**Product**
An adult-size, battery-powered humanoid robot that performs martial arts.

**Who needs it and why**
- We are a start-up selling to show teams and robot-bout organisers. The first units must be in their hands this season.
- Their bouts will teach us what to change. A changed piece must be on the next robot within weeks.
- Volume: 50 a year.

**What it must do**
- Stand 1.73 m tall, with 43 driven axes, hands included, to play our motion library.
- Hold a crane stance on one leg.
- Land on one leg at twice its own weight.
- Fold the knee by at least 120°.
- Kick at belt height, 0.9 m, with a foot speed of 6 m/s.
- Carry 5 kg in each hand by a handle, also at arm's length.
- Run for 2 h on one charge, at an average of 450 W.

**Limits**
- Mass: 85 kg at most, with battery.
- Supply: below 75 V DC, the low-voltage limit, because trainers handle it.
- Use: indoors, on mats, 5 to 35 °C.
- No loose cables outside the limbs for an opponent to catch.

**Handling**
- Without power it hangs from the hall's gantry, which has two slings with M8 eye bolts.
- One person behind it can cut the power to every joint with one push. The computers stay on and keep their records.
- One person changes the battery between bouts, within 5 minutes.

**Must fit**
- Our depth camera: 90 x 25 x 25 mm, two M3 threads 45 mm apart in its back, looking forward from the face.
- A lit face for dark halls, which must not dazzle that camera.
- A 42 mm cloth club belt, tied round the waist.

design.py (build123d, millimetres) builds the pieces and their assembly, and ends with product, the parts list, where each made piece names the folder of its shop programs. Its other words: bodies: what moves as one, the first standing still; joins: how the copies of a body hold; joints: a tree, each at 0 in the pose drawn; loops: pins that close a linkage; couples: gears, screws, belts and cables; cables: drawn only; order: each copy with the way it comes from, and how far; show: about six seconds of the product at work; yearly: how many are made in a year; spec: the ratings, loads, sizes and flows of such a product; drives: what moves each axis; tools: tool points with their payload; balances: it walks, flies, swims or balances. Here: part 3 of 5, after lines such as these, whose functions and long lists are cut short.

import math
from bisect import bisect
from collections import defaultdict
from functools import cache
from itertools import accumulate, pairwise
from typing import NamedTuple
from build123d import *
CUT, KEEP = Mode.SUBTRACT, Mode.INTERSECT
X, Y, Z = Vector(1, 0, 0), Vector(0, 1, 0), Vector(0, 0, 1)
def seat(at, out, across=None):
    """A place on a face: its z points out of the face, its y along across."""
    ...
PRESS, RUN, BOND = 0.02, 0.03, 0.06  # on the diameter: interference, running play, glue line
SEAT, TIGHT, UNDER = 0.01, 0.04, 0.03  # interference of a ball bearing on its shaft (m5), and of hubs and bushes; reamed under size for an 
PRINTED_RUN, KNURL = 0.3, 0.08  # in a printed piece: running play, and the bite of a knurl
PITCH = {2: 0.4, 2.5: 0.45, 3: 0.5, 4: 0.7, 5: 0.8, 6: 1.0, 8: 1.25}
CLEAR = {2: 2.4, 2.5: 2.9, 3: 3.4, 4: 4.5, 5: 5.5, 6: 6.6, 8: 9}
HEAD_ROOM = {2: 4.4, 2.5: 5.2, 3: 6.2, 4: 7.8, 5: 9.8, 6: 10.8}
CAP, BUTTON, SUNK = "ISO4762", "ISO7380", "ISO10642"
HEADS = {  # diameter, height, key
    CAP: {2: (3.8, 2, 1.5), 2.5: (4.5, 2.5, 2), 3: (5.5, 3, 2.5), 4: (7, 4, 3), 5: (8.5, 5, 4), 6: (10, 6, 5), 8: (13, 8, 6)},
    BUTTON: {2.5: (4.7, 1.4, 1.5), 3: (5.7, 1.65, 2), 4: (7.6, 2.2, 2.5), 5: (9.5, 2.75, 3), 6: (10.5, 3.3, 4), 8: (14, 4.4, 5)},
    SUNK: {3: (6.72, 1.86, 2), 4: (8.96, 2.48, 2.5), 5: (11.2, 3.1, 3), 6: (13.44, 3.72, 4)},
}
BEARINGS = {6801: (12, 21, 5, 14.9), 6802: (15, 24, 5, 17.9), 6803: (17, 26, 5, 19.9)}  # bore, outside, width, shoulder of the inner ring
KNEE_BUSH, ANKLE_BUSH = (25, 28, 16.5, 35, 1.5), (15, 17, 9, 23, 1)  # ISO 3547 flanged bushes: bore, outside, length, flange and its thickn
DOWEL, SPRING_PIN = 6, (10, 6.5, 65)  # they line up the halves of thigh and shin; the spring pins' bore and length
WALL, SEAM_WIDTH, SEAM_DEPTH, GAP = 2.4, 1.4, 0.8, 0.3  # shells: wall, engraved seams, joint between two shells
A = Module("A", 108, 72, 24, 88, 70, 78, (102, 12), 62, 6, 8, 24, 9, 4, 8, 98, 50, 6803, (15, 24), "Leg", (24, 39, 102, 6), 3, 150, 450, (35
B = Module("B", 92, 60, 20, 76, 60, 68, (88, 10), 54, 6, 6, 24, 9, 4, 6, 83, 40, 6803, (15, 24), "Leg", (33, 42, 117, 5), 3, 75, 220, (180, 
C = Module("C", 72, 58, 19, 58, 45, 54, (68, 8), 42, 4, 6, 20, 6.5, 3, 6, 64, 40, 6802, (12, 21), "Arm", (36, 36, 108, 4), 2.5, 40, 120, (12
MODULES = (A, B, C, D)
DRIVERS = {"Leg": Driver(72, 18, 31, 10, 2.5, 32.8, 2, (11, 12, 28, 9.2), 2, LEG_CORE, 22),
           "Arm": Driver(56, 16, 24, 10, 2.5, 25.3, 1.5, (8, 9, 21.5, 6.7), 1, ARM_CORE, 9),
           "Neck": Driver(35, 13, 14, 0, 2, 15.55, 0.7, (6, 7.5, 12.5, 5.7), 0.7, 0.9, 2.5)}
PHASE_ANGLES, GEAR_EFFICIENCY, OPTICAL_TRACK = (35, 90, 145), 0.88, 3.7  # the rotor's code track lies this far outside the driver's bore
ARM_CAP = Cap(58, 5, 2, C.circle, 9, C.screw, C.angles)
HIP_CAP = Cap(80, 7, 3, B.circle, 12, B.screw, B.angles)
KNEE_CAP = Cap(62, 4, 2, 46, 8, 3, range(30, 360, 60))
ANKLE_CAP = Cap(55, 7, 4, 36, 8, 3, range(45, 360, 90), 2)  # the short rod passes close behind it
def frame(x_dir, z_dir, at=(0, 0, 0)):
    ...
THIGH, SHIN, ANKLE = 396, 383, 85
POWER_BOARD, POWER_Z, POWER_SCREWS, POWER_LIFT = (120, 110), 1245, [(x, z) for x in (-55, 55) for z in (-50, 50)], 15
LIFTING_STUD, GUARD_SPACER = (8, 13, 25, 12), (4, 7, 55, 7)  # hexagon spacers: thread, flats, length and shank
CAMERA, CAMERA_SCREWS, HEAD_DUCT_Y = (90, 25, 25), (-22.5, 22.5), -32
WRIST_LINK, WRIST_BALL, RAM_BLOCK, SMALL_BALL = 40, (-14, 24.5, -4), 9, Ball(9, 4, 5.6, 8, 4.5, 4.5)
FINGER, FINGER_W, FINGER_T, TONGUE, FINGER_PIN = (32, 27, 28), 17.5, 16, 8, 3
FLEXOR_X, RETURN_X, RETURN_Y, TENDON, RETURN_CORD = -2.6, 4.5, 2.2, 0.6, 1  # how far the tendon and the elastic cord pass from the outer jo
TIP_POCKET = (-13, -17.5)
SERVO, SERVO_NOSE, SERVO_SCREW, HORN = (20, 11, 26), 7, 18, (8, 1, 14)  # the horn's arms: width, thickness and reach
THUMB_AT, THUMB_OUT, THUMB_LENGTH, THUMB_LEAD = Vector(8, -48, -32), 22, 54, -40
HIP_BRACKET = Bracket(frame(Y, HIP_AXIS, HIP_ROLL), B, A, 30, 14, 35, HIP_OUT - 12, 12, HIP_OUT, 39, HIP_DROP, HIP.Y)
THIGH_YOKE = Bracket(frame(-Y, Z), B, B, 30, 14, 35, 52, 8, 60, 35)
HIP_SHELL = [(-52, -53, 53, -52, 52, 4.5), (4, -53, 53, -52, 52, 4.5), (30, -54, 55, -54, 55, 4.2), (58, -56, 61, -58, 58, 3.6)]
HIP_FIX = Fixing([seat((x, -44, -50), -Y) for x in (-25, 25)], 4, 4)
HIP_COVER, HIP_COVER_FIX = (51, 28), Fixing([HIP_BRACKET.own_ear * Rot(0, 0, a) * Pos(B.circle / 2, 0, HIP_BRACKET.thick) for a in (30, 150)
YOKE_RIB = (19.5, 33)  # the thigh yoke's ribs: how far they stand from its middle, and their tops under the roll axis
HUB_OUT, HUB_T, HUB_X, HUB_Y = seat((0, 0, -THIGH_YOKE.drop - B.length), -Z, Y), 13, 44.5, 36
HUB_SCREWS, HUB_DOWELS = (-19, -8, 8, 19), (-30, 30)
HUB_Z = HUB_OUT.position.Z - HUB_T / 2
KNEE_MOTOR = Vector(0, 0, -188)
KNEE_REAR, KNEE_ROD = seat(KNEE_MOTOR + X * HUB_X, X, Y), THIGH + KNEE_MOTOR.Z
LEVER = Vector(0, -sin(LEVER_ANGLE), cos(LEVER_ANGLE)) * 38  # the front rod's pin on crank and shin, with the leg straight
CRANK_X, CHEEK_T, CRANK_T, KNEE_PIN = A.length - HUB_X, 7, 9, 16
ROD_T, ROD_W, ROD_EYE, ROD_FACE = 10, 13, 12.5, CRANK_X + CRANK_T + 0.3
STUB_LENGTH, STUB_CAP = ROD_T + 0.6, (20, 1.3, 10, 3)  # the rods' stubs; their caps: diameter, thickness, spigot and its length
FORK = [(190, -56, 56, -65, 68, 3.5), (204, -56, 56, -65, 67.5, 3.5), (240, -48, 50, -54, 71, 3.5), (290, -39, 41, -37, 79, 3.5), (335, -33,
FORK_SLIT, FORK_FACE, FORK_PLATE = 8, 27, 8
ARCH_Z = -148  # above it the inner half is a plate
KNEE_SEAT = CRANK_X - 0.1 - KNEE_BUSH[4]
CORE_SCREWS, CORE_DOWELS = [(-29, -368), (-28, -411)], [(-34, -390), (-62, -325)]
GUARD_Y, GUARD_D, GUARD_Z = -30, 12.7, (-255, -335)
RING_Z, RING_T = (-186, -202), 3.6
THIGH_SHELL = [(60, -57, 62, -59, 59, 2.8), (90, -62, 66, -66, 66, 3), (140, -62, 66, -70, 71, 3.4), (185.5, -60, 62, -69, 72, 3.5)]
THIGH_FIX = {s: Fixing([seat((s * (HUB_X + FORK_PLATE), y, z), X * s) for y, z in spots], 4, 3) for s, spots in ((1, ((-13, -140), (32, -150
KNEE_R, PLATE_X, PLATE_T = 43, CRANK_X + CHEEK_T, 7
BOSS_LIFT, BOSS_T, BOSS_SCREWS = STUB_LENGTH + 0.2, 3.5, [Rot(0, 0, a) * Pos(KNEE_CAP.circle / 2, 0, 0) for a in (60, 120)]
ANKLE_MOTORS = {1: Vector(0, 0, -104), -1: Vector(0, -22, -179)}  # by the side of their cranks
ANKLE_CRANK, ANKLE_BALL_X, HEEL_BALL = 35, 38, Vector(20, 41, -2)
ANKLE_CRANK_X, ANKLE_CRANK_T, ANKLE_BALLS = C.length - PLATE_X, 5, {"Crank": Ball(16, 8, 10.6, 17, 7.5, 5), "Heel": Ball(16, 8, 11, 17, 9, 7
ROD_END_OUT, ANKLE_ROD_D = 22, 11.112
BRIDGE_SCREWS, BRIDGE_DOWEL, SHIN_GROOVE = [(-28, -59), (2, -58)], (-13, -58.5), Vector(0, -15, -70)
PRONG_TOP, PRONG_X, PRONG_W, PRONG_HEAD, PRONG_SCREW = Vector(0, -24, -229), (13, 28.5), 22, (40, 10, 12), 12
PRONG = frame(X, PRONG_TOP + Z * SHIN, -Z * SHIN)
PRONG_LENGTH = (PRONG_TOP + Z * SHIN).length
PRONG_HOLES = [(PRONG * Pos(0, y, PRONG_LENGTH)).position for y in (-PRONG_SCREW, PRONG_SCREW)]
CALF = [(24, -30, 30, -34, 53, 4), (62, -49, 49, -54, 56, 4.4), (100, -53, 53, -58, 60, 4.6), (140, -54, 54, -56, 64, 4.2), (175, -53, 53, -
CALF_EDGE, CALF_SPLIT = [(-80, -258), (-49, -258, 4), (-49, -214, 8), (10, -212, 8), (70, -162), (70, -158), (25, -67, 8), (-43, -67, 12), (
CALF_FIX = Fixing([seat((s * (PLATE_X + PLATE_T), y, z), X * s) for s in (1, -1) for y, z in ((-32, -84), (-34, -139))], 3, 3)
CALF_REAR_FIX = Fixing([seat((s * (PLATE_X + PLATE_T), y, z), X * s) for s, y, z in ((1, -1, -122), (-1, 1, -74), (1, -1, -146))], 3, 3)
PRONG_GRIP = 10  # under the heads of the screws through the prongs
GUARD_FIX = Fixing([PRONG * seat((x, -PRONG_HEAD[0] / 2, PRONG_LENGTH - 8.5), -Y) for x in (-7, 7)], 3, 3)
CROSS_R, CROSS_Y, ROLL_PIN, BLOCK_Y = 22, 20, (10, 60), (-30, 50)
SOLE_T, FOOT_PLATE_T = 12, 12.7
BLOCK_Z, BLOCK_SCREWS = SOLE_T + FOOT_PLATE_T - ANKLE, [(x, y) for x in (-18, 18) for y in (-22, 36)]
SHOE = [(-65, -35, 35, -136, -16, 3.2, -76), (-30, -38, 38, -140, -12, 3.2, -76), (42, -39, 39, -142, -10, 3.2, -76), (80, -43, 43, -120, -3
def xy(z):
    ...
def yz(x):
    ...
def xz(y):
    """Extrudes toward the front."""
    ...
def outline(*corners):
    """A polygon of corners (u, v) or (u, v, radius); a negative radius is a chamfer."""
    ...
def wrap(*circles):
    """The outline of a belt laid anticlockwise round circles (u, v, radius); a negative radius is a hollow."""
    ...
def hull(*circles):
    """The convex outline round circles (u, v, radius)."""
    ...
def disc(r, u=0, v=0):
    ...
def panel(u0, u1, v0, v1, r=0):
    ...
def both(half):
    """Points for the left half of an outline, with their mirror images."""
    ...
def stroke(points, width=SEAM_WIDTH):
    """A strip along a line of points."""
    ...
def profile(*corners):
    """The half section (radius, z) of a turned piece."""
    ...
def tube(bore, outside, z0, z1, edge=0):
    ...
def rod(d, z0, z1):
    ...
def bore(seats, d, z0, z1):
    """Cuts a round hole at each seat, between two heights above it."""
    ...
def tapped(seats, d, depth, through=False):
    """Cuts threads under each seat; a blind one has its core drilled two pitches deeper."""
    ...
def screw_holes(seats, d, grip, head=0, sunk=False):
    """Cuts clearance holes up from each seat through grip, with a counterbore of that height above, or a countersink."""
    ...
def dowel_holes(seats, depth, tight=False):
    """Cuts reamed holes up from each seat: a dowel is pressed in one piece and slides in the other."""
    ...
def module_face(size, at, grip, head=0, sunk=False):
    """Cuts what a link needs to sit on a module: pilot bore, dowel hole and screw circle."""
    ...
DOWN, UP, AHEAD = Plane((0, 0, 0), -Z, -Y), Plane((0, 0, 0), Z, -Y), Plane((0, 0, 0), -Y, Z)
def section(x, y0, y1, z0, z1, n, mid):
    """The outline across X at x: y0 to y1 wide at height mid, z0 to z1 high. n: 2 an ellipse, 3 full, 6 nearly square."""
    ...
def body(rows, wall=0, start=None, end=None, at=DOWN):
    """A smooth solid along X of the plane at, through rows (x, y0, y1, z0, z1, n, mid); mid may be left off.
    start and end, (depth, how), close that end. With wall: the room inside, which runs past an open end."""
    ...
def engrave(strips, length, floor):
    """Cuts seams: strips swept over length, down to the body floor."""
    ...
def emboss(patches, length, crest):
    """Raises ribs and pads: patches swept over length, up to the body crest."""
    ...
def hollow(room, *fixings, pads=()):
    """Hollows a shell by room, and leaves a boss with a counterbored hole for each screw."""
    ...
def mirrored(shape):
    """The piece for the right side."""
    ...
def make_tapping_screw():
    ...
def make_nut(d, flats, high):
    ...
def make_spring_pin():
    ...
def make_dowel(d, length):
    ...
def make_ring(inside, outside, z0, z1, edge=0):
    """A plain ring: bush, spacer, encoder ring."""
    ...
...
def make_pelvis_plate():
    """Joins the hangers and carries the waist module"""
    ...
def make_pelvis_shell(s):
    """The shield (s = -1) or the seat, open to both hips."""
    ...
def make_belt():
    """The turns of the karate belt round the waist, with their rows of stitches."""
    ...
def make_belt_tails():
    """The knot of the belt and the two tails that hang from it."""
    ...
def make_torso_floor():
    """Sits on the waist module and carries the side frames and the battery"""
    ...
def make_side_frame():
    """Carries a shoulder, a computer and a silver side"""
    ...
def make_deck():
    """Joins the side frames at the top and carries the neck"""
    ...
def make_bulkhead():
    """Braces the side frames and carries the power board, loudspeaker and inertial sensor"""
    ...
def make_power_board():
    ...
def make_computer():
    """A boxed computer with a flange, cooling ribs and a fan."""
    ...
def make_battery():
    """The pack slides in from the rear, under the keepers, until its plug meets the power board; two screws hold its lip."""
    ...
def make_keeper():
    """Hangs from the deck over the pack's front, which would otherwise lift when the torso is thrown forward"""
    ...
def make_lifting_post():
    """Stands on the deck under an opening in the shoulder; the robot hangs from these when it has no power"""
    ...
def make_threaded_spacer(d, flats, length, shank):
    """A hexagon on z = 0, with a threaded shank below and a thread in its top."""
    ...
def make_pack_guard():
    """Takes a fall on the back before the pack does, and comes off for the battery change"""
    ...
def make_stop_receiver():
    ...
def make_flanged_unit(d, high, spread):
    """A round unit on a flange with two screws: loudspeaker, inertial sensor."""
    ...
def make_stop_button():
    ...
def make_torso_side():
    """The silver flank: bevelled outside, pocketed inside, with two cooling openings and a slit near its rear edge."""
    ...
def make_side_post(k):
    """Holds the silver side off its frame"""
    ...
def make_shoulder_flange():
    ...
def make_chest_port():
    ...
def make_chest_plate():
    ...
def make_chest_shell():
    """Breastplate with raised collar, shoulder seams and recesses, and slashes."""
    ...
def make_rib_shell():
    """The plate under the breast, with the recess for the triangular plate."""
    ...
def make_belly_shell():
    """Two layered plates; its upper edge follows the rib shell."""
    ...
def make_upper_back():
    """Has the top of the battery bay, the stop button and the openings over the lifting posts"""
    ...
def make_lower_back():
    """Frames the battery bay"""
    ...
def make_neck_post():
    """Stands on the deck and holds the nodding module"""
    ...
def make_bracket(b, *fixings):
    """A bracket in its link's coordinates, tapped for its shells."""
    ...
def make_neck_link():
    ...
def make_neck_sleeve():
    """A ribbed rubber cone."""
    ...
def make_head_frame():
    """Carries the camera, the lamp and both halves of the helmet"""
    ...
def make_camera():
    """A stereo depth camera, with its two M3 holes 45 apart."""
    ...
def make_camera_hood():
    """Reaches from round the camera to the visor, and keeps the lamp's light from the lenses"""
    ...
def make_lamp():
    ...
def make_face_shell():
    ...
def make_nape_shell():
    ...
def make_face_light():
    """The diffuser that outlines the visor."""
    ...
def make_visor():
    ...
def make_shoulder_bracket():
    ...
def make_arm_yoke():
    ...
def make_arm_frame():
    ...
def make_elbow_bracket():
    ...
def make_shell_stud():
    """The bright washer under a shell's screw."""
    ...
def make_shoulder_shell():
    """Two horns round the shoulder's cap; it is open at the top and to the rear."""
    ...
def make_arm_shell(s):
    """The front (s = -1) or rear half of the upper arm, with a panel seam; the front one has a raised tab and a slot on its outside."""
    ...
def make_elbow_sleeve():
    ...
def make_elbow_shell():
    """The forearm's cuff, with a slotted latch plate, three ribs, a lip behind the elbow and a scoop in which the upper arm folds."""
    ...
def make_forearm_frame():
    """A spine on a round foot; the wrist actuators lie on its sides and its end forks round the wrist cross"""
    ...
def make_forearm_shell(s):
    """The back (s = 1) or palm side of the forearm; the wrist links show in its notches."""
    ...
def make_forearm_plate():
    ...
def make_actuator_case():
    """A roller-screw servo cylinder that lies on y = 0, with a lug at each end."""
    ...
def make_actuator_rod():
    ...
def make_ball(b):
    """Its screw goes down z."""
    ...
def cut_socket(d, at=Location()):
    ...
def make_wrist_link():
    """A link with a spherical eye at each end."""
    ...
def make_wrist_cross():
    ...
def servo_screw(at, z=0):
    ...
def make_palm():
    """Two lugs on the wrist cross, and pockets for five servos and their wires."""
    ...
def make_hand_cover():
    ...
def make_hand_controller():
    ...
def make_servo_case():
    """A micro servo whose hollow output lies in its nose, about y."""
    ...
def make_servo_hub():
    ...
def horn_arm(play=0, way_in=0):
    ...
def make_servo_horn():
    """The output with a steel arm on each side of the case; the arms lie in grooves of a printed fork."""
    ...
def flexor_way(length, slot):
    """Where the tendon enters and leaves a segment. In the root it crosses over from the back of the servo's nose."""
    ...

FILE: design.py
def make_phalanx(length, slot, tip=False):
    """A finger segment: forked at its root, and with a tongue or a rounded tip at its end. The tongue's heel stops the next segment at straight."""
    r, w, driven = FINGER_T / 2, FINGER_W / 2, slot == SERVO[1]
    taper = [(-r, -r, r, -w, w, 3.2), (4, -r, r, -w, w, 3.2), (length, 1.5 - r, r - 1.5, 1 - w, w - 1, 2.6)]
    with BuildPart() as bone:
        if tip:
            add(body(taper, start=(r, "z"), end=(9, "dome")))
        else:
            extrude(xz(w) * hull((0, 0, r), (0, -length, r - 1)), 2 * w)
            extrude(xz(w) * panel(0, r - 1, -length - r - 0.3, -length, 0.6), 2 * w)
            extrude(xy(-length - r - 1) * panel(-r - 0.2, r + 0.2, -w, w, 4), length + 2 * r + 1, mode=KEEP)
            for y in (-TONGUE / 2, w + 1):
                extrude(xz(y) * hull((0, -length, r + 0.6), (-20, -length, r + 0.6), (0, -length - 10, r + 0.6)), w + 1 - TONGUE / 2, mode=CUT)
            bore([seat((0, 0, -length), Y)], FINGER_PIN + PRINTED_RUN, -w, w)
            start, end = flexor_way(length, slot)
            bore([seat(start, end - start)], 1.5, -3, (end - start).length + 1)
            extrude(xz(0.75) * panel(-r - 1, FLEXOR_X + 0.6, -length - r - 1, end.Z), 1.5, mode=CUT)
            bore([Pos(RETURN_X, RETURN_Y, 0)], 1.5, -length - r - 1, 0)
        if tip and not driven:
            bore([Pos(FLEXOR_X, 0, 0), Pos(RETURN_X, RETURN_Y, 0)], 1.5, TIP_POCKET[0], 0)
            extrude(yz(-r) * panel(-1.5, RETURN_Y + 1.3, *TIP_POCKET[::-1], 0.6), r + RETURN_X + 0.9, mode=CUT)  # for the tendon's sleeve and the cord's knot
        if driven:
            for y in (-slot / 2, slot / 2 + HORN[1] + 0.2):
                extrude(xz(y) * horn_arm(0.05, r), HORN[1] + 0.2, mode=CUT)
        if driven and not tip:
            bore([Pos(RETURN_X, RETURN_Y, 0)], 3, -r - 3.5, 0)  # for the cord's other knot
        extrude(xz(slot / 2 + 0.2) * panel(-20, 20, -r - 0.4, 20), slot + 0.4, mode=CUT)
        bore([seat((0, 0, 0), Y)], FINGER_PIN - KNURL, -w - 1, w + 1)
    return bone.part


def make_thumb_yoke():
    """Forks round the swing servo at one end and round the thumb's servo at the other."""
    r, slot = 8.5, SERVO[1] / 2 + 0.2
    with BuildPart() as yoke:
        extrude(xy(-r) * hull((0, 0, r), (r, -THUMB_OUT - 8, 0), (-r, -THUMB_OUT - 8, 0)), 2 * r)
        extrude(yz(-r) * hull((-THUMB_OUT, 0, r), (10, r, 0), (10, -r, 0)), 2 * r, mode=KEEP)
        extrude(yz(-r) * panel(-9.6, 20, -slot, slot, 1.6), 2 * r, mode=CUT)
        extrude(xy(-r) * panel(-slot, slot, -40, 9.6 - THUMB_OUT, 1.6), 2 * r, mode=CUT)
        bore([Location(), seat((0, -THUMB_OUT, 0), X)], FINGER_PIN - PRESS, -r, r)
    return yoke.part


def thumb_servos():
    return [Rot(0, 180, 0), Pos(0, 0, -THUMB_LENGTH)]


def make_thumb_body():
    """A sleeve round the thumb's two servos, which lie back to back."""
    w, t = SERVO[0] / 2 + 0.15, SERVO[1] / 2 + 0.15
    with BuildPart() as sleeve:
        extrude(xy(9.5 - THUMB_LENGTH) * panel(-w - 2.6, w + 2.6, -t - 2.6, t + 2.6, 4), THUMB_LENGTH - 19)
        chamfer(sleeve.edges().filter_by(Axis.Z, reverse=True), 1.2)
        extrude(xy(-THUMB_LENGTH) * panel(-w, w, -t, t), THUMB_LENGTH, mode=CUT)
        for at in thumb_servos():
            add(servo_screw(at) * rod(6, 0, 1))
            screw_holes([servo_screw(at)], 2.5, 1.5, 3)
        bore([seat((0, 0, -THUMB_LENGTH / 2), Y)], 2.5, -20, 20)  # leads
    return sleeve.part


# ================================================================ Hip and thigh
def make_hip_bracket():
    with BuildPart() as bracket:
        add(bracket_body(HIP_BRACKET))
        tapped(HIP_COVER_FIX.seats, HIP_COVER_FIX.d, 7)
    return bracket.part


def make_hip_cover():
    """The rounded cup behind the hip, with a ring seam; the bracket's arm leaves through its side."""
    (r, deep), b = HIP_COVER, HIP_BRACKET
    cup = lambda wall: b.own_ear * Solid.revolve(profile((0, 0.5 - wall), (r - wall, 0.5 - wall), (r - wall, deep - wall, 20 - wall), (0, deep - wall)), 360, Axis.Z)
    with BuildPart() as cover:
        add(cup(0))
        add(b.own_ear * Solid.revolve(tube(2 * r - 30, 2 * r - 30 + 2 * SEAM_WIDTH, deep - 1.6, deep), 360, Axis.Z), mode=CUT)
        hollow(cup(WALL), HIP_COVER_FIX)
        extrude(yz(b.inner) * hull((0, 0, b.ear_r + 1), *[(b.y + s * b.foot_r, z, 1) for s in (1, -1) for z in (-b.top, -b.top - b.web)]), b.thick, mode=CUT)
    return cover.part


def make_thigh_yoke():
    """Two ribs beside the roll module's barrel carry the hip's pitch torque from the ear into the foot"""
    b, (gap, top) = THIGH_YOKE, YOKE_RIB
    with BuildPart() as ribs:
        with BuildSketch(xy(-b.top)):
            add(wrap((0, 0, b.foot_r), (b.inner, -b.foot_r, 0), (b.inner, b.foot_r, 0)))
            add(panel(-2 * b.foot_r, b.inner, -gap, gap, 8.3), mode=CUT)
        extrude(amount=b.top - top)
        extrude(yz(-b.foot_r) * disc(b.hinge.d / 2 + 1), 2 * b.foot_r, mode=CUT)
        bore([b.own_foot * h for h in b.stem.holes()], HEAD_ROOM[b.stem.screw], b.grip, b.drop)
    with BuildPart() as yoke:
        add(make_bracket(b, HIP_FIX))
        add(b.place * ribs.part)
    return yoke.part


def make_hip_shell():
    skin = lambda wall=0: body(HIP_SHELL, wall, start=(52, "z"))
    with BuildPart() as shell:
        add(skin())
        extrude(xz(28) * panel(-70, 70, -70, 70), 100, mode=KEEP)
        hollow(skin(WALL), HIP_FIX)
        bore([seat((0, 0, 0), -Y)], HIP_CAP.d + 2, 0, 70)
    return shell.part


def make_thigh_hub():
    """Joins the fork's halves under the yaw module"""
    with BuildPart() as hub:
        extrude(xy(HUB_Z - HUB_T / 2) * panel(-HUB_X, HUB_X, -HUB_Y, HUB_Y, 3), HUB_T)
        module_face(B, HUB_OUT, HUB_T - 6.5, 6.5)
        extrude(xy(HUB_Z - HUB_T / 2) * panel(-5, 5, -HUB_Y - 1, 0), 7, mode=CUT)
        tapped([seat((s * HUB_X, y, HUB_Z), X * s) for s in (1, -1) for y in HUB_SCREWS], 6, 9)
        dowel_holes([seat((s * HUB_X, y, HUB_Z), -X * s) for s in (1, -1) for y in HUB_DOWELS], 9, True)
    return hub.part


def round_fork(z, out):
    """The outline of the fork's top, grown by out, at height z."""
    _, y0, y1, z0, z1, n = FORK[0]
    return Face(DOWN * section(-z, y0 - out, y1 + out, z0 - out, z1 + out, n, (z0 + z1) / 2))


@cache
def make_fork(s):
    """The outer (s = 1) half of the silver thigh, which carries the knee module, or the inner one, which arches round the crank and has the window for the rods."""
    side, motor, knee, reach = lambda x: yz(s * x), KNEE_MOTOR.Z, seat((s * FORK_FACE, 0, -THIGH), X * s), LEVER.length + ROD_EYE
    with BuildPart() as fork:
        add(body(FORK, end=(40, "y")) if s > 0 else body([(-HUB_Z - 8, *FORK[0][1:]), *FORK], 0.1, end=(40, "y")))
        extrude(side(FORK_SLIT) * panel(-80, 80, -450, 0), 60 * s, mode=KEEP)
        extrude(side(FORK_FACE) * hull((0, -THIGH, KNEE_R + 4 if s > 0 else reach + 1), (-20, -THIGH - 14, 38), (24, 51 - THIGH, 16)), 20 * s, mode=CUT)
        if s > 0:
            extrude(side(HUB_X) * outline(*both([(HUB_Y + 1, HUB_Z + 6, 5), (39, -152, 20), (38, -FORK[0][0], 2), (40.2, -FORK[0][0]), (40.2, -FORK[0][0] - 1)])), FORK_PLATE)
            extrude(side(0) * disc(A.d / 2 + 1, 0, motor), HUB_X, mode=CUT)
            extrude(side(0) * outline((-50, -200), (42, -200), (22, -298, 8.5), (-47, -298, 8.5)), 32, mode=CUT)
            extrude(side(0) * outline((-40, -280), (16, -280), (6, -340, 8.5), (-38, -340, 8.5)), 22, mode=CUT)
            module_face(A, KNEE_REAR, 4, 12)
        else:
            extrude(side(0) * outline(*both([(HUB_Y + 2, HUB_Z + 6, 5), (90, motor - 12), (90, -450)])), -60, mode=KEEP)
            extrude(side(HUB_X + FORK_PLATE) * panel(-90, 90, -FORK[0][0] - 60, 0), -10, mode=CUT)
            extrude(side(0) * panel(-90, 90, ARCH_Z, 0), -HUB_X, mode=CUT)
            extrude(side(0) * disc(A.d / 2 + 1, 0, motor), -CRANK_X, mode=CUT)
            extrude(side(0) * disc(reach + 1, 0, motor), -60, mode=CUT)
            extrude(side(0) * outline((-33, -208), (46, -208), (8, -342, 9), (-31, -342, 9)), -60, mode=CUT)
            extrude(side(ROD_FACE - 0.8) * hull(*[(0, z, LEVER.length + ROD_W / 2 + 1) for z in (motor, -THIGH)]), -30, mode=CUT)
        tapped(THIGH_FIX[s].seats, 4, FORK_PLATE, through=True)
        bore([knee], KNEE_BUSH[3] + 1, KNEE_SEAT - FORK_FACE, 0)
        bore([knee], KNEE_BUSH[1], -FORK_FACE, 0)
        screw_holes([seat((s * HUB_X, y, HUB_Z), X * s) for y in HUB_SCREWS], 6, FORK_PLATE)
        dowel_holes([seat((s * HUB_X, y, HUB_Z), X * s) for y in HUB_DOWELS], FORK_PLATE)
        dowel_holes([seat((s * FORK_SLIT, y, z), X * s) for y, z in CORE_DOWELS], 8.5)
        joints = [seat((s * FORK_SLIT, y, z), X * s) for y, z in CORE_SCREWS]
        if s > 0:
            screw_holes(joints, 5, 12, 20)
        else:
            tapped([j * Rot(180, 0, 0) for j in joints], 5, 13)
    return fork.part


def make_knee_core():
    """The black strip between the fork's halves."""
    with BuildPart() as core:
        extrude(yz(-FORK_SLIT) * outline(
            (-76, -292, 2), (-76, -346, 80), (-50, -396, 60), (-43, -424, 20), (-14, -433, 3), (-19, -405, 20), (-21, -356, 4), (-41, -350, 4), (-41, GUARD_Z[1], 3.3),
            (-19, GUARD_Z[1], 2), (-19, GUARD_Z[1] + 17, 2), (-44, GUARD_Z[1] + 17, 4), (-47, -292, 2)), 2 * FORK_SLIT)
        screw_holes([seat((-FORK_SLIT, y, z), X) for y, z in CORE_SCREWS], 5, 2 * FORK_SLIT)
        dowel_holes([seat((-FORK_SLIT, y, z), X) for y, z in CORE_DOWELS], 2 * FORK_SLIT, True)
        bore([Pos(0, GUARD_Y, GUARD_Z[1])], GUARD_D + 0.1, 0, 17)
    return core.part


def make_cable_guard():
    """The tube in which the harness passes the knee rods."""
    return make_ring(GUARD_D - 2, GUARD_D, 0, GUARD_Z[0] - GUARD_Z[1])


def make_thigh_ring():
    with BuildPart() as ring:
        extrude(round_fork(RING_Z[0], RING_T), RING_Z[0] - RING_Z[1], dir=-Z)
        extrude(round_fork(RING_Z[0], 0.12), RING_Z[0] - RING_Z[1], dir=-Z, mode=CUT)
    return ring.part

def make_thigh_shell(s):
    """The outer (s = 1) or inner half of the black upper thigh; the inner one has a small plate at its top and a stud over the ring."""
    with BuildPart() as shell:
        add(body(THIGH_SHELL))
        if s < 0:
            emboss([xz(-30) * panel(-42, -26, -84, -66, 2), yz(-80) * disc(3, 0, -173)], 40, body(THIGH_SHELL, -1))
        extrude(yz(s * GAP) * panel(-90, 90, -200, -50), 80 * s, mode=KEEP)
        hollow(body(THIGH_SHELL, WALL), THIGH_FIX[s])
        if s > 0:
            extrude(yz(30) * outline((-2, -59), (8, -70, 4), (70, -70), (70, -59)), 50, mode=CUT)  # clears the hip bracket in a side kick
    return shell.part


def add_stubs(seats):
    """The rods' journals are cut from the solid of crank and shin: 22.9 kN bends them with 300 MPa and presses the bushes with 143"""
    add([at * rod(KNEE_PIN - RUN, 0, STUB_LENGTH) for at in seats])


def make_knee_crank():
    """Sits on the knee module's flange; one of its rods pushes while the other pulls"""
    pins = [Pos(s * LEVER.length, 0, CRANK_T) for s in (1, -1)]
    with BuildPart() as crank:
        extrude(hull((0, 0, A.flange / 2), *[(p.position.X, 0, ROD_EYE) for p in pins]), CRANK_T)
        module_face(A, Location(), CRANK_T, sunk=True)
        add_stubs(pins)
        bore(pins, STUB_CAP[2], STUB_LENGTH - STUB_CAP[3] - 0.2, STUB_LENGTH)
        tapped([at * Pos(0, 0, STUB_LENGTH) for at in pins], 4, STUB_LENGTH + CRANK_T, through=True)
    return crank.part


def make_knee_rod():
    """From the crank down to the shin; it buckles at 52 kN."""
    blend = 12
    u = ROD_W / 2 + blend
    v = math.sqrt((ROD_EYE + blend + 0.01) ** 2 - u**2)
    with BuildPart() as link:
        extrude(wrap((0, 0, ROD_EYE), (-u, -v, -blend), (-u, v - KNEE_ROD, -blend), (0, -KNEE_ROD, ROD_EYE), (u, v - KNEE_ROD, -blend), (u, -v, -blend)), ROD_T)
        bore([Pos(0, y, 0) for y in (0, -KNEE_ROD)], KNEE_PIN + 2, 0, ROD_T)
    return link.part


def make_stub_cap():
    """Keeps a knee rod on the crank"""
    (d, thick, spigot, deep), hole, head = STUB_CAP, CLEAR[4] / 2, HEADS[SUNK][4][0] / 2
    with BuildPart() as cap:
        revolve(profile((hole, -deep), (spigot / 2 - 0.05, -deep, -0.3), (spigot / 2 - 0.05, 0), (d / 2, 0), (d / 2, thick, -0.3), (head, thick), (hole, thick - head + hole)), Axis.Z)
    return cap.part


# ================================================================ Shin and foot
def knee_face(s, x):
    return seat((s * x, 0, 0), X * s, X.cross(LEVER))


def ankle_rear(s):
    """Where the module whose crank is on side s sits on the other side's plate."""
    return seat(ANKLE_MOTORS[s] - X * s * PLATE_X, -X * s)


def make_shin_half(s, inner):
    """Knee cheek with its axle, a bridge, and the plate that carries one ankle module. The inner half has the pins for the knee rods."""
    side, motor, (front, rear), cheek = lambda x: yz(s * x), ANKLE_MOTORS[-s], PRONG_HOLES, CRANK_T if inner else CHEEK_T
    foot, roots = [(front.Y, front.Z, 9), (rear.Y, rear.Z, 8)], [(-32, -58, 10), (5, -58, 10)]
    pad = (motor.Y, motor.Z, 28)
    plate = wrap(roots[0], pad, *foot, pad, (17, -77, -12), (1, -58, 8.5)) if s > 0 else wrap(roots[0], (-38, -150, 10), *foot, (-3, -204, -12), (-5, -146, -12), pad, (10, -58, 10))
    knee = hull((0, 0, KNEE_R), *roots, *[(k * LEVER.Y, k * LEVER.Z, ROD_EYE - 1) for k in (1, -1)]) if inner else wrap((0, 0, KNEE_R), *roots, (31, -48, -12))
    with BuildPart() as half:
        extrude(side(PLATE_X) * plate, PLATE_T * s)
        extrude(side(CRANK_X) * knee, cheek * s)
        extrude(side(0) * hull((-30, -59, 8), (2, -58, 8)), CRANK_X * s)
        extrude(side(PRONG_X[1]) * hull(*foot), (PLATE_X - PRONG_X[1]) * s)
        add(knee_face(s, 0) * rod(KNEE_BUSH[0] - 2 * RUN, CRANK_X - KNEE_BUSH[2], CRANK_X))
        bore([knee_face(s, 0)], 16, 0, CRANK_X + cheek)
        if inner:
            add_stubs([seat(LEVER * k + X * s * (CRANK_X + cheek), X * s) for k in (1, -1)])
        tapped([knee_face(s, CRANK_X + cheek) * h for h in (BOSS_SCREWS if inner else KNEE_CAP.holes())], 3, cheek, through=True)
        module_face(C, ankle_rear(-s), PLATE_T)
        tapped([f for f in CALF_FIX.seats + CALF_REAR_FIX.seats if f.position.X * s > 0], 3, PLATE_T, through=True)
        bridge, prongs = [seat((0, y, z), X) for y, z in BRIDGE_SCREWS], [seat(p + X * s * PRONG_X[1], X * s) for p in PRONG_HOLES]
        dowel_holes([seat((0, *BRIDGE_DOWEL), X * s)], 11, s < 0)
        if s > 0:
            extrude(side(PLATE_X - 5.5) * hull((0, 0, 3.4), (SHIN_GROOVE.Y, SHIN_GROOVE.Z, 3.4)), 20, mode=CUT)  # harness
            screw_holes(bridge, 6, 33, 10)
            screw_holes(prongs, 6, PRONG_GRIP, 10)
        else:
            bore([seat(ANKLE_MOTORS[-1], -X)], 10, PLATE_X, PLATE_X + PLATE_T)  # harness
            tapped(bridge, 6, 13)
            tapped([p * Rot(180, 0, 0) for p in prongs], 6, PLATE_X + PLATE_T - PRONG_X[1], through=True)
        bore(prongs, SPRING_PIN[0], 0, SPRING_PIN[2] / 2 + 0.3 - PRONG_X[1])
    return half.part


def make_knee_boss():
    """The black disc that keeps the knee rods on the shin; its foot stands where they never swing."""
    with BuildPart() as boss:
        revolve(profile((0, BOSS_LIFT), (KNEE_R, BOSS_LIFT), (KNEE_R, BOSS_LIFT + BOSS_T), (0, BOSS_LIFT + BOSS_T)), Axis.Z)
        with BuildSketch():
            Circle(KNEE_R)
            add(panel(-50, 50, -50, ROD_EYE + 1.5), mode=CUT)
        extrude(amount=BOSS_LIFT)
        screw_holes(BOSS_SCREWS, 3, BOSS_LIFT - 0.5, BOSS_T + 0.5)
        tapped(KNEE_CAP.holes(BOSS_LIFT + BOSS_T), 3, BOSS_LIFT + BOSS_T, through=True)
    return boss.part


def make_ankle_prong():
    """One of the two silver bars from the calf to the ankle."""
    (inner, outer), (wide, above, below), half, z = PRONG_X, PRONG_HEAD, PRONG_W / 2, PRONG_LENGTH
    head = panel(-wide / 2, wide / 2, z - below, z + above, 3)
    with BuildPart() as prong:
        extrude(yz(inner) * wrap((0, 0, 21), (half + 12, 26, -12), (half + 9, z - 22, -9), (17, z - 7, 3), (17, z + 7, 3),
                                 (-17, z + 7, 3), (-17, z - 7, 3), (-half - 9, z - 22, -9), (-half - 12, 26, -12)), outer - inner)
        extrude(yz(0) * head, inner)
        add(Pos(inner + 4.5, 0, 0) * Solid.revolve(profile((22, 24), (30, 24), (30, z - 12), (22, z - 12), (half - 0.8, z - 30, 25), (half - 0.8, 36, 20)), 360, Axis.Z), mode=CUT)
        bore([seat((inner, 0, 0), X)], ANKLE_BUSH[1], 0, outer - inner)
        tapped([seat((outer, 0, 0), X) * h for h in ANKLE_CAP.holes()], 3, 5)
        bore([seat((0, y, z), X) for y in (-PRONG_SCREW, PRONG_SCREW)], SPRING_PIN[0], 0, outer)
        tapped([seat((7, s * wide / 2, z - 8.5), Y * s) for s in (1, -1)], 3, 6)
    return prong.part


def make_ankle_crank():
    """Sits on an ankle module's flange and carries a rod's ball"""
    ball = ANKLE_BALLS["Crank"]
    high = ANKLE_BALL_X - ball.inner - ANKLE_CRANK_X
    with BuildPart() as crank:
        extrude(hull((0, 0, C.flange / 2), (0, -ANKLE_CRANK, ball.foot / 2)), ANKLE_CRANK_T)
        extrude(disc(ball.foot / 2, 0, -ANKLE_CRANK), high)
        module_face(C, Location(), ANKLE_CRANK_T, sunk=True)
        tapped([Pos(0, -ANKLE_CRANK, high)], ball.screw, high, through=True)
    return crank.part


def make_rod_end():
    """The eye of a male M8 rod end; its shank points along y."""
    with BuildPart() as eye:
        extrude(xy(-3) * disc(11.5), 6)
        add(Rot(-90, 0, 0) * rod(8, 10, ROD_END_OUT + 14))
        cut_socket(ANKLE_BALLS["Heel"].d)
    return eye.part


def ankle_rod_length(s):
    """Between the centres of its balls."""
    return round((ANKLE_MOTORS[s] + Vector(ANKLE_BALL_X, ANKLE_CRANK, SHIN) - HEEL_BALL).length)


def make_ankle_rod(s):
    length = ankle_rod_length(s) - 2 * ROD_END_OUT
    with BuildPart() as bar:
        add(rod(ANKLE_ROD_D, 0, length))
        tapped([Pos(0, 0, length), Rot(180, 0, 0)], 8, 17)
    return bar.part


def make_ankle_cross():
    """Its trunnions turn in the prongs; the foot's pin turns in its two bushes."""
    half = PRONG_X[0] - ANKLE_BUSH[4] - 0.1
    with BuildPart() as cross:
        with BuildSketch(yz(-half)):
            Circle(CROSS_R)
            Rectangle(2 * CROSS_Y, 60, mode=KEEP)
        extrude(amount=2 * half)
        add(seat((0, 0, 0), X) * rod(ANKLE_BUSH[0] - 2 * RUN, -half - ANKLE_BUSH[2], half + ANKLE_BUSH[2]))
        bore([seat((0, 0, 0), Y)], ROLL_PIN[0] + 2, -CROSS_Y, CROSS_Y)
    return cross.part


def make_foot_block():
    """Lugs for the roll pin and the heel's two balls. The pin stops on a shoulder, and is driven out from the heel."""
    half, lug, (front, rear) = HEEL_BALL.X - ANKLE_BALLS["Heel"].inner, CROSS_Y + 0.2, BLOCK_Y
    with BuildPart() as block:
        extrude(yz(-half) * outline((front, BLOCK_Z), (rear, BLOCK_Z), (rear, 8, 8), (lug, 8, 1), (lug, -32, 8.5), (-lug, -32, 8.5), (-lug, 8, 1), (front, 8, 4)), 2 * half)
        extrude(xy(BLOCK_Z) * panel(-25, 25, front, rear), 10)
        bore([seat((0, front, 0), Y)], ROLL_PIN[0] - UNDER, 0, ROLL_PIN[1] + 1)
        bore([seat((0, front, 0), Y)], 5.2, 0, rear - front)
        bore([seat((0, HEEL_BALL.Y, HEEL_BALL.Z), X)], ANKLE_BALLS["Heel"].screw + 0.1, -half, half)
        tapped([Pos(x, y, BLOCK_Z + 10) for x, y in BLOCK_SCREWS], 6, 10, through=True)
    return block.part


def make_foot_plate():
    """Stiffens the sole and takes the foot block"""
    with BuildPart() as plate:
        extrude(xy(BLOCK_Z - FOOT_PLATE_T) * outline(*both([(28, 53, 16), (33, -30, 100), (39, -125, 60), (28, -156, 20)])), FOOT_PLATE_T)
        extrude(xy(BLOCK_Z - FOOT_PLATE_T) * hull((0, -62, 14), (0, -125, 20)), FOOT_PLATE_T, mode=CUT)
        screw_holes([seat((x, y, BLOCK_Z), -Z) for x, y in BLOCK_SCREWS], 6, FOOT_PLATE_T, sunk=True)
    return plate.part


@cache
def shoe_body(wall=0):
    return body(SHOE, wall, start=(30, "z"), end=(30, "dome"), at=AHEAD)


def make_shoe():
    """The upper, with the seams of toe cap, tongue and heel."""
    opening = [(-38, 20), (-38, -20, 6), (-26, -39, 12), (22, -39, 20), (52, -21, 15), (80, -20), (80, 20)]
    seams = [[(-122, -20), (-114, -56), (-92, -62), (-20, -60), (14, -54), (72, -54)], [(-62, 0), (-58, -30), (-34, -30)], [(34, -30), (46, -54)], [(-34, -40), (-44, -60)]]
    with BuildPart() as shoe:
        add(shoe_body())
        extrude(xy(SOLE_T - ANKLE) * panel(-70, 70, -190, 90), 90, mode=KEEP)
        engrave([yz(-70) * stroke(seam) for seam in seams], 140, shoe_body(SEAM_DEPTH))
        engrave([xy(-45) * stroke([(x, -36), (x, -59)]) for x in (-12, 12)], 45, shoe_body(SEAM_DEPTH))
        hollow(shoe_body(WALL))
        extrude(yz(-70) * outline(*opening), 140, mode=CUT)
    return shoe.part


SOLE = [(36, 67, 32), (41, -40, 300), (48, -120, 90), (44, -172, 32)]


def make_sole():
    """A rubber sole: a border of blocks, cross grooves under the toes, and rings under ball and heel."""
    groove, ball, heel = 2.5, (0, -92), (0, 38)
    border = lambda inset: outline(*both([(x - inset, y - math.copysign(inset, y) * (k in (0, 3)), r - inset) for k, (x, y, r) in enumerate(SOLE)]))
    with BuildPart() as sole:
        extrude(xy(-ANKLE) * border(0), SOLE_T)
        with BuildSketch(xy(-ANKLE)) as blocks:
            with Locations(*[(0, y) for y in (*range(-134, -60, 12), *range(-50, 30, 10), 46)]):
                Rectangle(120, groove)
            with Locations((0, 60)):
                Rectangle(groove, 20)
            add(border(11), mode=CUT)
            add(border(11) - border(11 + groove))
        with BuildSketch(xy(-ANKLE)) as field:
            with Locations(ball), PolarLocations(34, 10):
                Rectangle(38, groove)
            with Locations(*[(0, y) for y in (-154, -148, -142)]):
                Rectangle(120, groove)
            for centre, r in ((ball, 17), (heel, 13)):
                add(disc(r, *centre) - disc(r - groove, *centre))
            add(border(12), mode=KEEP)
        extrude(blocks.sketch + field.sketch, 2.5, dir=Z, mode=CUT)
    return sole.part


@cache
def calf_body(wall=0):
    return body(CALF, wall)


def make_calf_shell(s):
    """The shin plate with its knee guard (s = -1), or the calf."""
    with BuildPart() as shell:
        add(calf_body())
        extrude(yz(-70) * outline(*CALF_EDGE), 140, mode=KEEP)
        extrude(xz(CALF_SPLIT + s * GAP / 2) * panel(-70, 70, -270, 0), -90 * s, mode=KEEP)
        if s < 0:
            engrave([xz(-40) * stroke(both([(19, -20), (18, -58), (12, -63), (0, -63)]))], 40, calf_body(SEAM_DEPTH))
        hollow(calf_body(WALL), CALF_REAR_FIX if s > 0 else CALF_FIX)
        for k in (1, -1):
            extrude(yz(k * (CRANK_X - 0.5)) * hull((-32, -58, 11.5), (0, -58, 11.5)), k * (CHEEK_T + PLATE_T + 1), mode=CUT)
    return shell.part


def make_shin_guard():
    """The black tongue under the shin plate, with two ribs."""
    y, z = -PRONG_HEAD[0] / 2, PRONG_LENGTH
    with BuildPart() as guard:
        loft([xy(z + dz) * outline((-w, y + dy), (-w, y + dy - t, 4), (w, y + dy - t, 4), (w, y + dy)) for dz, w, dy, t in ((10, 18, 0, 4.5), (-13, 18, 0, 4.5), (-36, 18, 6, 10), (-74, 15, 8.5, 9))], ruled=True)
        add([seat((0, y - 3, z - dz), X) * rod(3, -9, 9) for dz in (44, 50)])
        screw_holes([PRONG.inverse() * at for at in GUARD_FIX.seats], 3, GUARD_FIX.grip, 5)
    return guard.part


def opposite(at):
    """The mirror image of a place across x = 0."""
    p = Plane(at)
    return frame((p.x_dir.X, -p.x_dir.Y, -p.x_dir.Z), (-p.z_dir.X, p.z_dir.Y, p.z_dir.Z), (-p.origin.X, p.origin.Y, p.origin.Z))


# ================================================================ The list of pieces
PIECES, MAKERS, PLACES, BODIES = {}, {}, defaultdict(list), defaultdict(list)
JOINTS, JOINS, LOOPS, COUPLES, DRIVES, CABLES, TOOLS = [], [], [], [], [], [], []
ALLOY, LIGHT_ALLOY, STEEL = "aluminium 7075-T6", "aluminium 6061-T6", "alloy steel 42CrMo4"
BLACK, BRIGHT, SATIN, DARK = "#1c1c1e anodised aluminium", "aluminium", "#232325 paint", "#1a1a1a plastic"


def made(name, material, finish, maker, *sizes):
    PIECES[name] = {"folder": name.lower().replace(" ", "_"), "material": material, "finish": finish}
    MAKERS[name] = lambda: maker(*sizes)


def handed(name, material, finish, maker, *sizes):
    left = cache(lambda: maker(*sizes))
    made(f"Left {name}", material, finish, left)
    made(f"Right {name}", material, finish, lambda: mirrored(left()))


def bought(name, what, maker, *sizes, **words):
    PIECES[name] = {"bought": what, **words}
    MAKERS[name] = lambda: maker(*sizes)


def thread(d, start, end, male=False, pitch=None):
    return {"male": male, "d": d, "pitch": pitch or PITCH[d], "from": list(start), "to": list(end)}


def threads(seats, d, z0, z1):
    return [thread(d, (s * Pos(0, 0, z0)).position, (s * Pos(0, 0, z1)).position) for s in seats]


for m in MODULES:
    colour = BRIGHT if m is C else BLACK
    motor = f"frameless servo motor {m.stator} x {m.stack[1] - m.stack[0]:g}, 72 V, {m.peak / m.ratio / GEAR_EFFICIENCY:.2g} N m peak"
    reducer = f"compound (Wolfrom) planetary reducer {m.ratio:g}:1, {m.d} mm, hollow, with sprung input bearing, crossed-roller output bearing and lip seal"
    made(f"Housing {m.name}", ALLOY, colour, make_housing, m)
    made(f"Module cover {m.name}", ALLOY, colour, make_cover, m)
    bought(f"Grommet {m.journal - 3}", f"cable grommet for a {m.journal - 3} mm hole", make_grommet, m.journal - 3, grams=0.2, material="silicone", finish="black rubber")
    made(f"Rotor shaft {m.name}", STEEL, "steel", make_shaft, m)
    bought(f"Stator {m.name}", motor, make_stator, m, grams=m.grams[0], finish="copper")
    bought(f"Rotor {m.name}", motor, make_rotor, m, grams=m.grams[1], finish="steel")
    bought(f"Ring gear {m.name}", reducer, make_ring_gear, m, grams=m.grams[2], finish=colour, threads=threads(m.tie_holes(), m.tie, m.gear - m.length, m.tie_end))
    bought(f"Planet carrier {m.name}", reducer, make_carrier, m, grams=m.grams[3], finish="steel", threads=threads(m.holes(), m.screw, 0, -m.floor - 0.5))
    bought(f"Sun gear {m.name}", reducer, make_sun, m, grams=m.grams[4], finish="blackened steel")
    bought(f"Input bearing {m.name}", reducer, make_input_bearing, m, grams=6, finish="steel")
    bought(f"Output bearing {m.name}", reducer, make_output_bearing, m, grams=m.grams[5], finish="steel")
    bought(f"Output seal {m.name}", reducer, make_output_seal, m, grams=3, finish="black rubber")
    bought(f"Rotor encoder ring {m.name}", f"reflective optical absolute encoder disc, {m.journal} mm bore, aluminium", make_rotor_encoder, m, grams=1, finish="aluminium")
    bought(f"Output encoder ring {m.name}", f"magnetic absolute encoder ring {m.journal - 6} x {m.journal - 1}", make_output_encoder, m, grams=1, finish="blackened steel")
for kind, b in DRIVERS.items():
    poles = f"two supply poles of {b.amps:g} A 100 V and two signal poles"
    made(f"{kind} driver board", "FR4", "green", make_driver_board, kind)
    made(f"{kind} driver pad", "silicone", "grey rubber", make_driver_pad, kind)
    bought(f"{kind} driver socket", f"keyed board socket, {poles}", make_driver_socket, kind, grams=round(b.amps / 12 + 0.2, 1), material="PA6", finish="white plastic")
    bought(f"{kind} harness plug", f"keyed crimp plug, {poles}", make_harness_plug, kind, grams=round(b.amps / 12 + 0.2, 1), material="PA6", finish="white plastic")
for number in BEARINGS:
    for outer in (True, False):
        bought(f"Bearing {number} {'outer' if outer else 'inner'} ring", f"BEARING {number}", make_bearing_ring, number, outer)
for name, cap in (("Arm cap", ARM_CAP), ("Hip cap", HIP_CAP), ("Knee cap", KNEE_CAP), ("Ankle cap", ANKLE_CAP)):
    made(name, LIGHT_ALLOY, BRIGHT, make_cap, cap)

made("Hip hanger", ALLOY, BLACK, make_hip_hanger)
made("Pelvis plate", ALLOY, BLACK, make_pelvis_plate)
made("Pelvis shield", "resin", SATIN, make_pelvis_shell, -1)
made("Pelvis seat", "resin", SATIN, make_pelvis_shell, 1)
bought("Belt", "karate belt 42 mm, black cotton", make_belt, grams=110, material="fabric", finish="#161616 fabric")
bought("Belt tails", "karate belt 42 mm, black cotton", make_belt_tails, grams=130, material="fabric", finish="#161616 fabric")

made("Torso floor", LIGHT_ALLOY, BLACK, make_torso_floor)
made("Side frame", LIGHT_ALLOY, BLACK, make_side_frame)
made("Deck", LIGHT_ALLOY, BLACK, make_deck)
made("Battery keeper", LIGHT_ALLOY, BLACK, make_keeper)
made("Lifting post", ALLOY, BLACK, make_lifting_post)
made("Pack guard", ALLOY, BLACK, make_pack_guard)
for name, size, grams in (("Lifting stud", LIFTING_STUD, 26), ("Guard spacer", GUARD_SPACER, 18)):
    bought(name, "hexagon spacer M{0} male-female, {1} x {2}, steel".format(*size), make_threaded_spacer, *size, grams=grams, finish="steel",
           threads=[thread(size[0], (0, 0, 0), (0, 0, -size[3]), True), thread(size[0], (0, 0, size[2]), (0, 0, size[2] - 2 * size[0]))])
bought("Radio stop receiver", "radio stop with hand unit; 12 V receiver for boards, opens when pressed or when the signal is lost", make_stop_receiver, grams=15, finish=DARK)
made("Bulkhead", "aluminium 5052-H32", BLACK, make_bulkhead)
made("Power board", "FR4", "green", make_power_board)
made("Torso side", LIGHT_ALLOY, BRIGHT, make_torso_side)
made("Right torso side", LIGHT_ALLOY, BRIGHT, lambda: mirrored(make_torso_side()))
made("Upper side post", LIGHT_ALLOY, BRIGHT, make_side_post, 0)
made("Lower side post", LIGHT_ALLOY, BRIGHT, make_side_post, 1)
made("Shoulder flange", LIGHT_ALLOY, BRIGHT, make_shoulder_flange)
made("Chest port", LIGHT_ALLOY, BRIGHT, make_chest_port)
made("Chest plate", "aluminium 5052-H32", BRIGHT, make_chest_plate)
made("Chest shell", "resin", SATIN, make_chest_shell)
made("Rib shell", "resin", SATIN, make_rib_shell)
made("Belly shell", "resin", SATIN, make_belly_shell)
made("Upper back shell", "resin", SATIN, make_upper_back)
made("Lower back shell", "resin", SATIN, make_lower_back)
bought("Motion computer", "embedded computer with CAN FD and radio link, 12 V 30 W, with fan", make_computer, grams=620, finish="#303236 paint")
bought("Vision computer", "embedded AI computer 16 GB, 12 V 30 W, with fan", make_computer, grams=720, finish="#303236 paint")
bought("Battery", "lithium-ion battery pack 17S 61 V 20 Ah in a hard case, with 125 A fuse, protection, thermistor and floating keyed plug", make_battery, grams=8000, finish=SATIN)
bought("Loudspeaker", "loudspeaker and microphone unit 45 mm, USB 5 V 3 W", make_flanged_unit, 45, 22, 28, grams=60, finish=DARK)
bought("Inertial sensor", "inertial measurement unit, 5 V", make_flanged_unit, 24, 14, 16, grams=25, finish="#b03020 paint")
bought("Stop button", "emergency stop button 16 mm, latching, opens when pressed, 125 V DC 0.2 A", make_stop_button, grams=25, finish="#c0281e plastic", threads=[thread(16, (0, 0, 0), (0, 0, -12), True, 1)])
bought("Stop button nut", "panel nut M16 x 1", make_nut, 16, 19, 3, grams=3, finish="steel", threads=[thread(16, (0, 0, 0), (0, 0, 3), pitch=1)])
bought("Board spacer", "spacer 6 x 3.2 x 15, nylon", make_ring, 3.2, 6, 0, POWER_LIFT, grams=0.35, material="PA6", finish="white plastic")
bought("Plate screw", "TAPPING 2.2x6.5", make_tapping_screw)

made("Neck post", LIGHT_ALLOY, BLACK, make_neck_post)
made("Neck link", ALLOY, BLACK, make_neck_link)
made("Neck sleeve", "rubber EPDM", "black rubber", make_neck_sleeve)
made("Head frame", LIGHT_ALLOY, BLACK, make_head_frame)
made("Face shell", "resin", SATIN, make_face_shell)
made("Nape shell", "resin", SATIN, make_nape_shell)
made("Face light", "resin", "#58b4ff plastic", make_face_light)
made("Visor", "resin", "#05070e plastic", make_visor)
made("Camera hood", "resin", SATIN, make_camera_hood)
bought("Depth camera", "stereo depth camera, USB 5 V 3 W", make_camera, grams=75, finish=DARK, threads=threads([Pos(x, 0, 0) for x in CAMERA_SCREWS], 3, 0, 5))
bought("Face lamp", "blue LED bar 12 V 2 W", make_lamp, grams=6, finish="#58b4ff plastic")

made("Shoulder bracket", ALLOY, BRIGHT, make_shoulder_bracket)
made("Arm yoke", ALLOY, BLACK, make_arm_yoke)
handed("arm frame", ALLOY, BRIGHT, make_arm_frame)
handed("elbow bracket", ALLOY, BRIGHT, make_elbow_bracket)
made("Forearm frame", ALLOY, BLACK, make_forearm_frame)
made("Shell stud", LIGHT_ALLOY, BRIGHT, make_shell_stud)
handed("shoulder shell", "resin", SATIN, make_shoulder_shell)
handed("arm front shell", "resin", SATIN, make_arm_shell, -1)
handed("arm rear shell", "resin", SATIN, make_arm_shell, 1)
made("Elbow sleeve", "resin", SATIN, make_elbow_sleeve)
handed("elbow shell", "resin", SATIN, make_elbow_shell)
made("Forearm back shell", "resin", SATIN, make_forearm_shell, 1)
made("Forearm inner shell", "resin", SATIN, make_forearm_shell, -1)
made("Forearm plate", "aluminium 5052-H32", BRIGHT, make_forearm_plate)
made("Wrist cross", "phosphor bronze", "phosphor bronze", make_wrist_cross)
CYLINDER, BALL_LINK, MICRO_SERVO = "roller-screw servo actuator with driver, 48 to 75 V, 44 mm stroke, 250 N rated, 800 N peak", "ball link M4, 40 mm", "micro servo 12 V with hollow output and tendon eye, 0.45 N m rated, 1.1 N m peak"
bought("Wrist actuator", CYLINDER, make_actuator_case, grams=105, finish=DARK)
bought("Wrist ram", CYLINDER, make_actuator_rod, grams=18, finish="steel", threads=threads([seat((0, 0, 0), Y)], SMALL_BALL.screw, -RAM_BLOCK / 2, RAM_BLOCK / 2))
bought("Wrist link", BALL_LINK, make_wrist_link, grams=2.5, finish="steel")
bought("Wrist ball", BALL_LINK, make_ball, SMALL_BALL, grams=2.5, finish="steel")

handed("palm", ALLOY, BLACK, make_palm)
made("Hand cover", "resin", SATIN, make_hand_cover)
made("Finger root", "resin", SATIN, make_phalanx, FINGER[0], SERVO[1])
made("Finger middle", "resin", SATIN, make_phalanx, FINGER[1], TONGUE)
made("Finger tip", "resin", SATIN, make_phalanx, FINGER[2], TONGUE, True)
made("Thumb yoke", ALLOY, BRIGHT, make_thumb_yoke)
made("Thumb body", "resin", SATIN, make_thumb_body)
made("Thumb tip", "resin", SATIN, make_phalanx, FINGER[2], SERVO[1], True)
bought("Finger servo", MICRO_SERVO, make_servo_case, grams=24, finish="#3a3c40 paint", threads=threads([servo_screw(Location())], 2.5, 0, -4))
bought("Servo hub", MICRO_SERVO, make_servo_hub, grams=3, finish="steel")
bought("Servo horn", MICRO_SERVO, make_servo_horn, grams=4, finish="steel")
bought("Tendon sleeve", "crimp sleeve for 0.6 mm wire rope", make_ring, TENDON, 2.4, -4, 0, grams=0.1, finish="copper")
bought("Hub pin", "knurled pin 3 x 16", make_dowel, FINGER_PIN, 16, grams=1, finish="steel")
bought("Finger pin", "hinge pin 3 x 16, knurled at the ends", make_dowel, FINGER_PIN, 16, grams=1, finish="steel")

bought("Hand controller", "servo bus controller 61 V to 12 V, 60 W, CAN", make_hand_controller, grams=8, finish="green")

handed("hip bracket", ALLOY, BLACK, make_hip_bracket)
made("Thigh yoke", ALLOY, BLACK, make_thigh_yoke)
handed("hip cover", "resin", SATIN, make_hip_cover)
handed("hip shell", "resin", SATIN, make_hip_shell)
made("Thigh hub", ALLOY, BLACK, make_thigh_hub)
handed("outer fork", ALLOY, BRIGHT, make_fork, 1)
handed("inner fork", ALLOY, BRIGHT, make_fork, -1)
made("Knee core", LIGHT_ALLOY, BLACK, make_knee_core)
made("Cable guard", "stainless steel 304", "stainless steel", make_cable_guard)
made("Thigh ring", LIGHT_ALLOY, BRIGHT, make_thigh_ring)
handed("outer thigh shell", "resin", SATIN, make_thigh_shell, 1)
handed("inner thigh shell", "resin", SATIN, make_thigh_shell, -1)
made("Knee crank", ALLOY, BRIGHT, make_knee_crank)
made("Knee rod", STEEL, "nickel", make_knee_rod)
made("Stub cap", STEEL, "nickel", make_stub_cap)
bought("Rod bush", "PTFE-lined steel bush 16 x 18 x 10", make_ring, KNEE_PIN, KNEE_PIN + 2 + TIGHT, 0, ROD_T, 0.2, grams=4, finish="steel")
for name, size, grams in (("Knee bush", KNEE_BUSH, 19), ("Trunnion bush", ANKLE_BUSH, 5)):
    bought(name, "PTFE-lined flanged steel bush {} x {} x {}".format(*size), make_flanged_bush, *size, grams=grams, finish="steel")

for name, s in (("Left", 1), ("Right", -1)):
    made(f"{name} outer shin", ALLOY, BLACK, make_shin_half, s, False)
    made(f"{name} inner shin", ALLOY, BLACK, make_shin_half, -s, True)
made("Knee boss", LIGHT_ALLOY, BLACK, make_knee_boss)
made("Ankle prong", ALLOY, BRIGHT, make_ankle_prong)
made("Ankle crank", ALLOY, BRIGHT, make_ankle_crank)
made("Long ankle rod", "stainless steel 304", "stainless steel", make_ankle_rod, 1)
made("Short ankle rod", "stainless steel 304", "stainless steel", make_ankle_rod, -1)
made("Ankle cross", ALLOY, BLACK, make_ankle_cross)
made("Foot block", ALLOY, BLACK, make_foot_block)
made("Foot plate", ALLOY, BRIGHT, make_foot_plate)
made("Shoe", "resin", SATIN, make_shoe)
made("Sole", "rubber NR", "black rubber", make_sole)
made("Shin shell", "resin", SATIN, make_calf_shell, -1)
made("Calf shell", "resin", SATIN, make_calf_shell, 1)
made("Shin guard", "resin", SATIN, make_shin_guard)
for name, ball in ANKLE_BALLS.items():
    what = f"rod end M8 male, ball with stand-off {ball.inner + ball.outer:g} wide"
    bought(f"{name} rod end", what, make_rod_end, grams=20, finish="steel", threads=[thread(8, (0, 14, 0), (0, ROD_END_OUT + 14, 0), True)])
    bought(f"{name} ball", what, make_ball, ball, grams=12, finish="steel")
bought("Lock nut", "ISO4035 M8", make_nut, 8, 13, 4)
bought("Heel nut", "ISO4032 M8", make_nut, 8, 13, 6.8)
bought("Prong pin", "slotted spring pin 10 x 65, heavy", make_spring_pin, grams=22, finish="blackened steel")
# Pressing it in closes its bore by 0.03.
bought("Ankle bush", "bronze bush 10 x 12 x 12", make_ring, ROLL_PIN[0] + 0.08, ROLL_PIN[0] + 2 + TIGHT, 0, 12, 0.2, grams=4, material="phosphor bronze", finish="bronze")


def dowel(d, length):
    name = f"Dowel {d:g}x{length:g}"
    bought(name, f"ISO2338 {d:g}x{length:g}", make_dowel, d, length)
    return name


@cache
def shape(name):
    return MAKERS[name]()


def copies(name):
    return [Compound.cast(shape(name).wrapped.Moved(place.wrapped)) for place in PLACES[name]]


# ================================================================ Links, joints and steps of assembly
def listed(vector):
    return [round(v, 5) for v in vector]
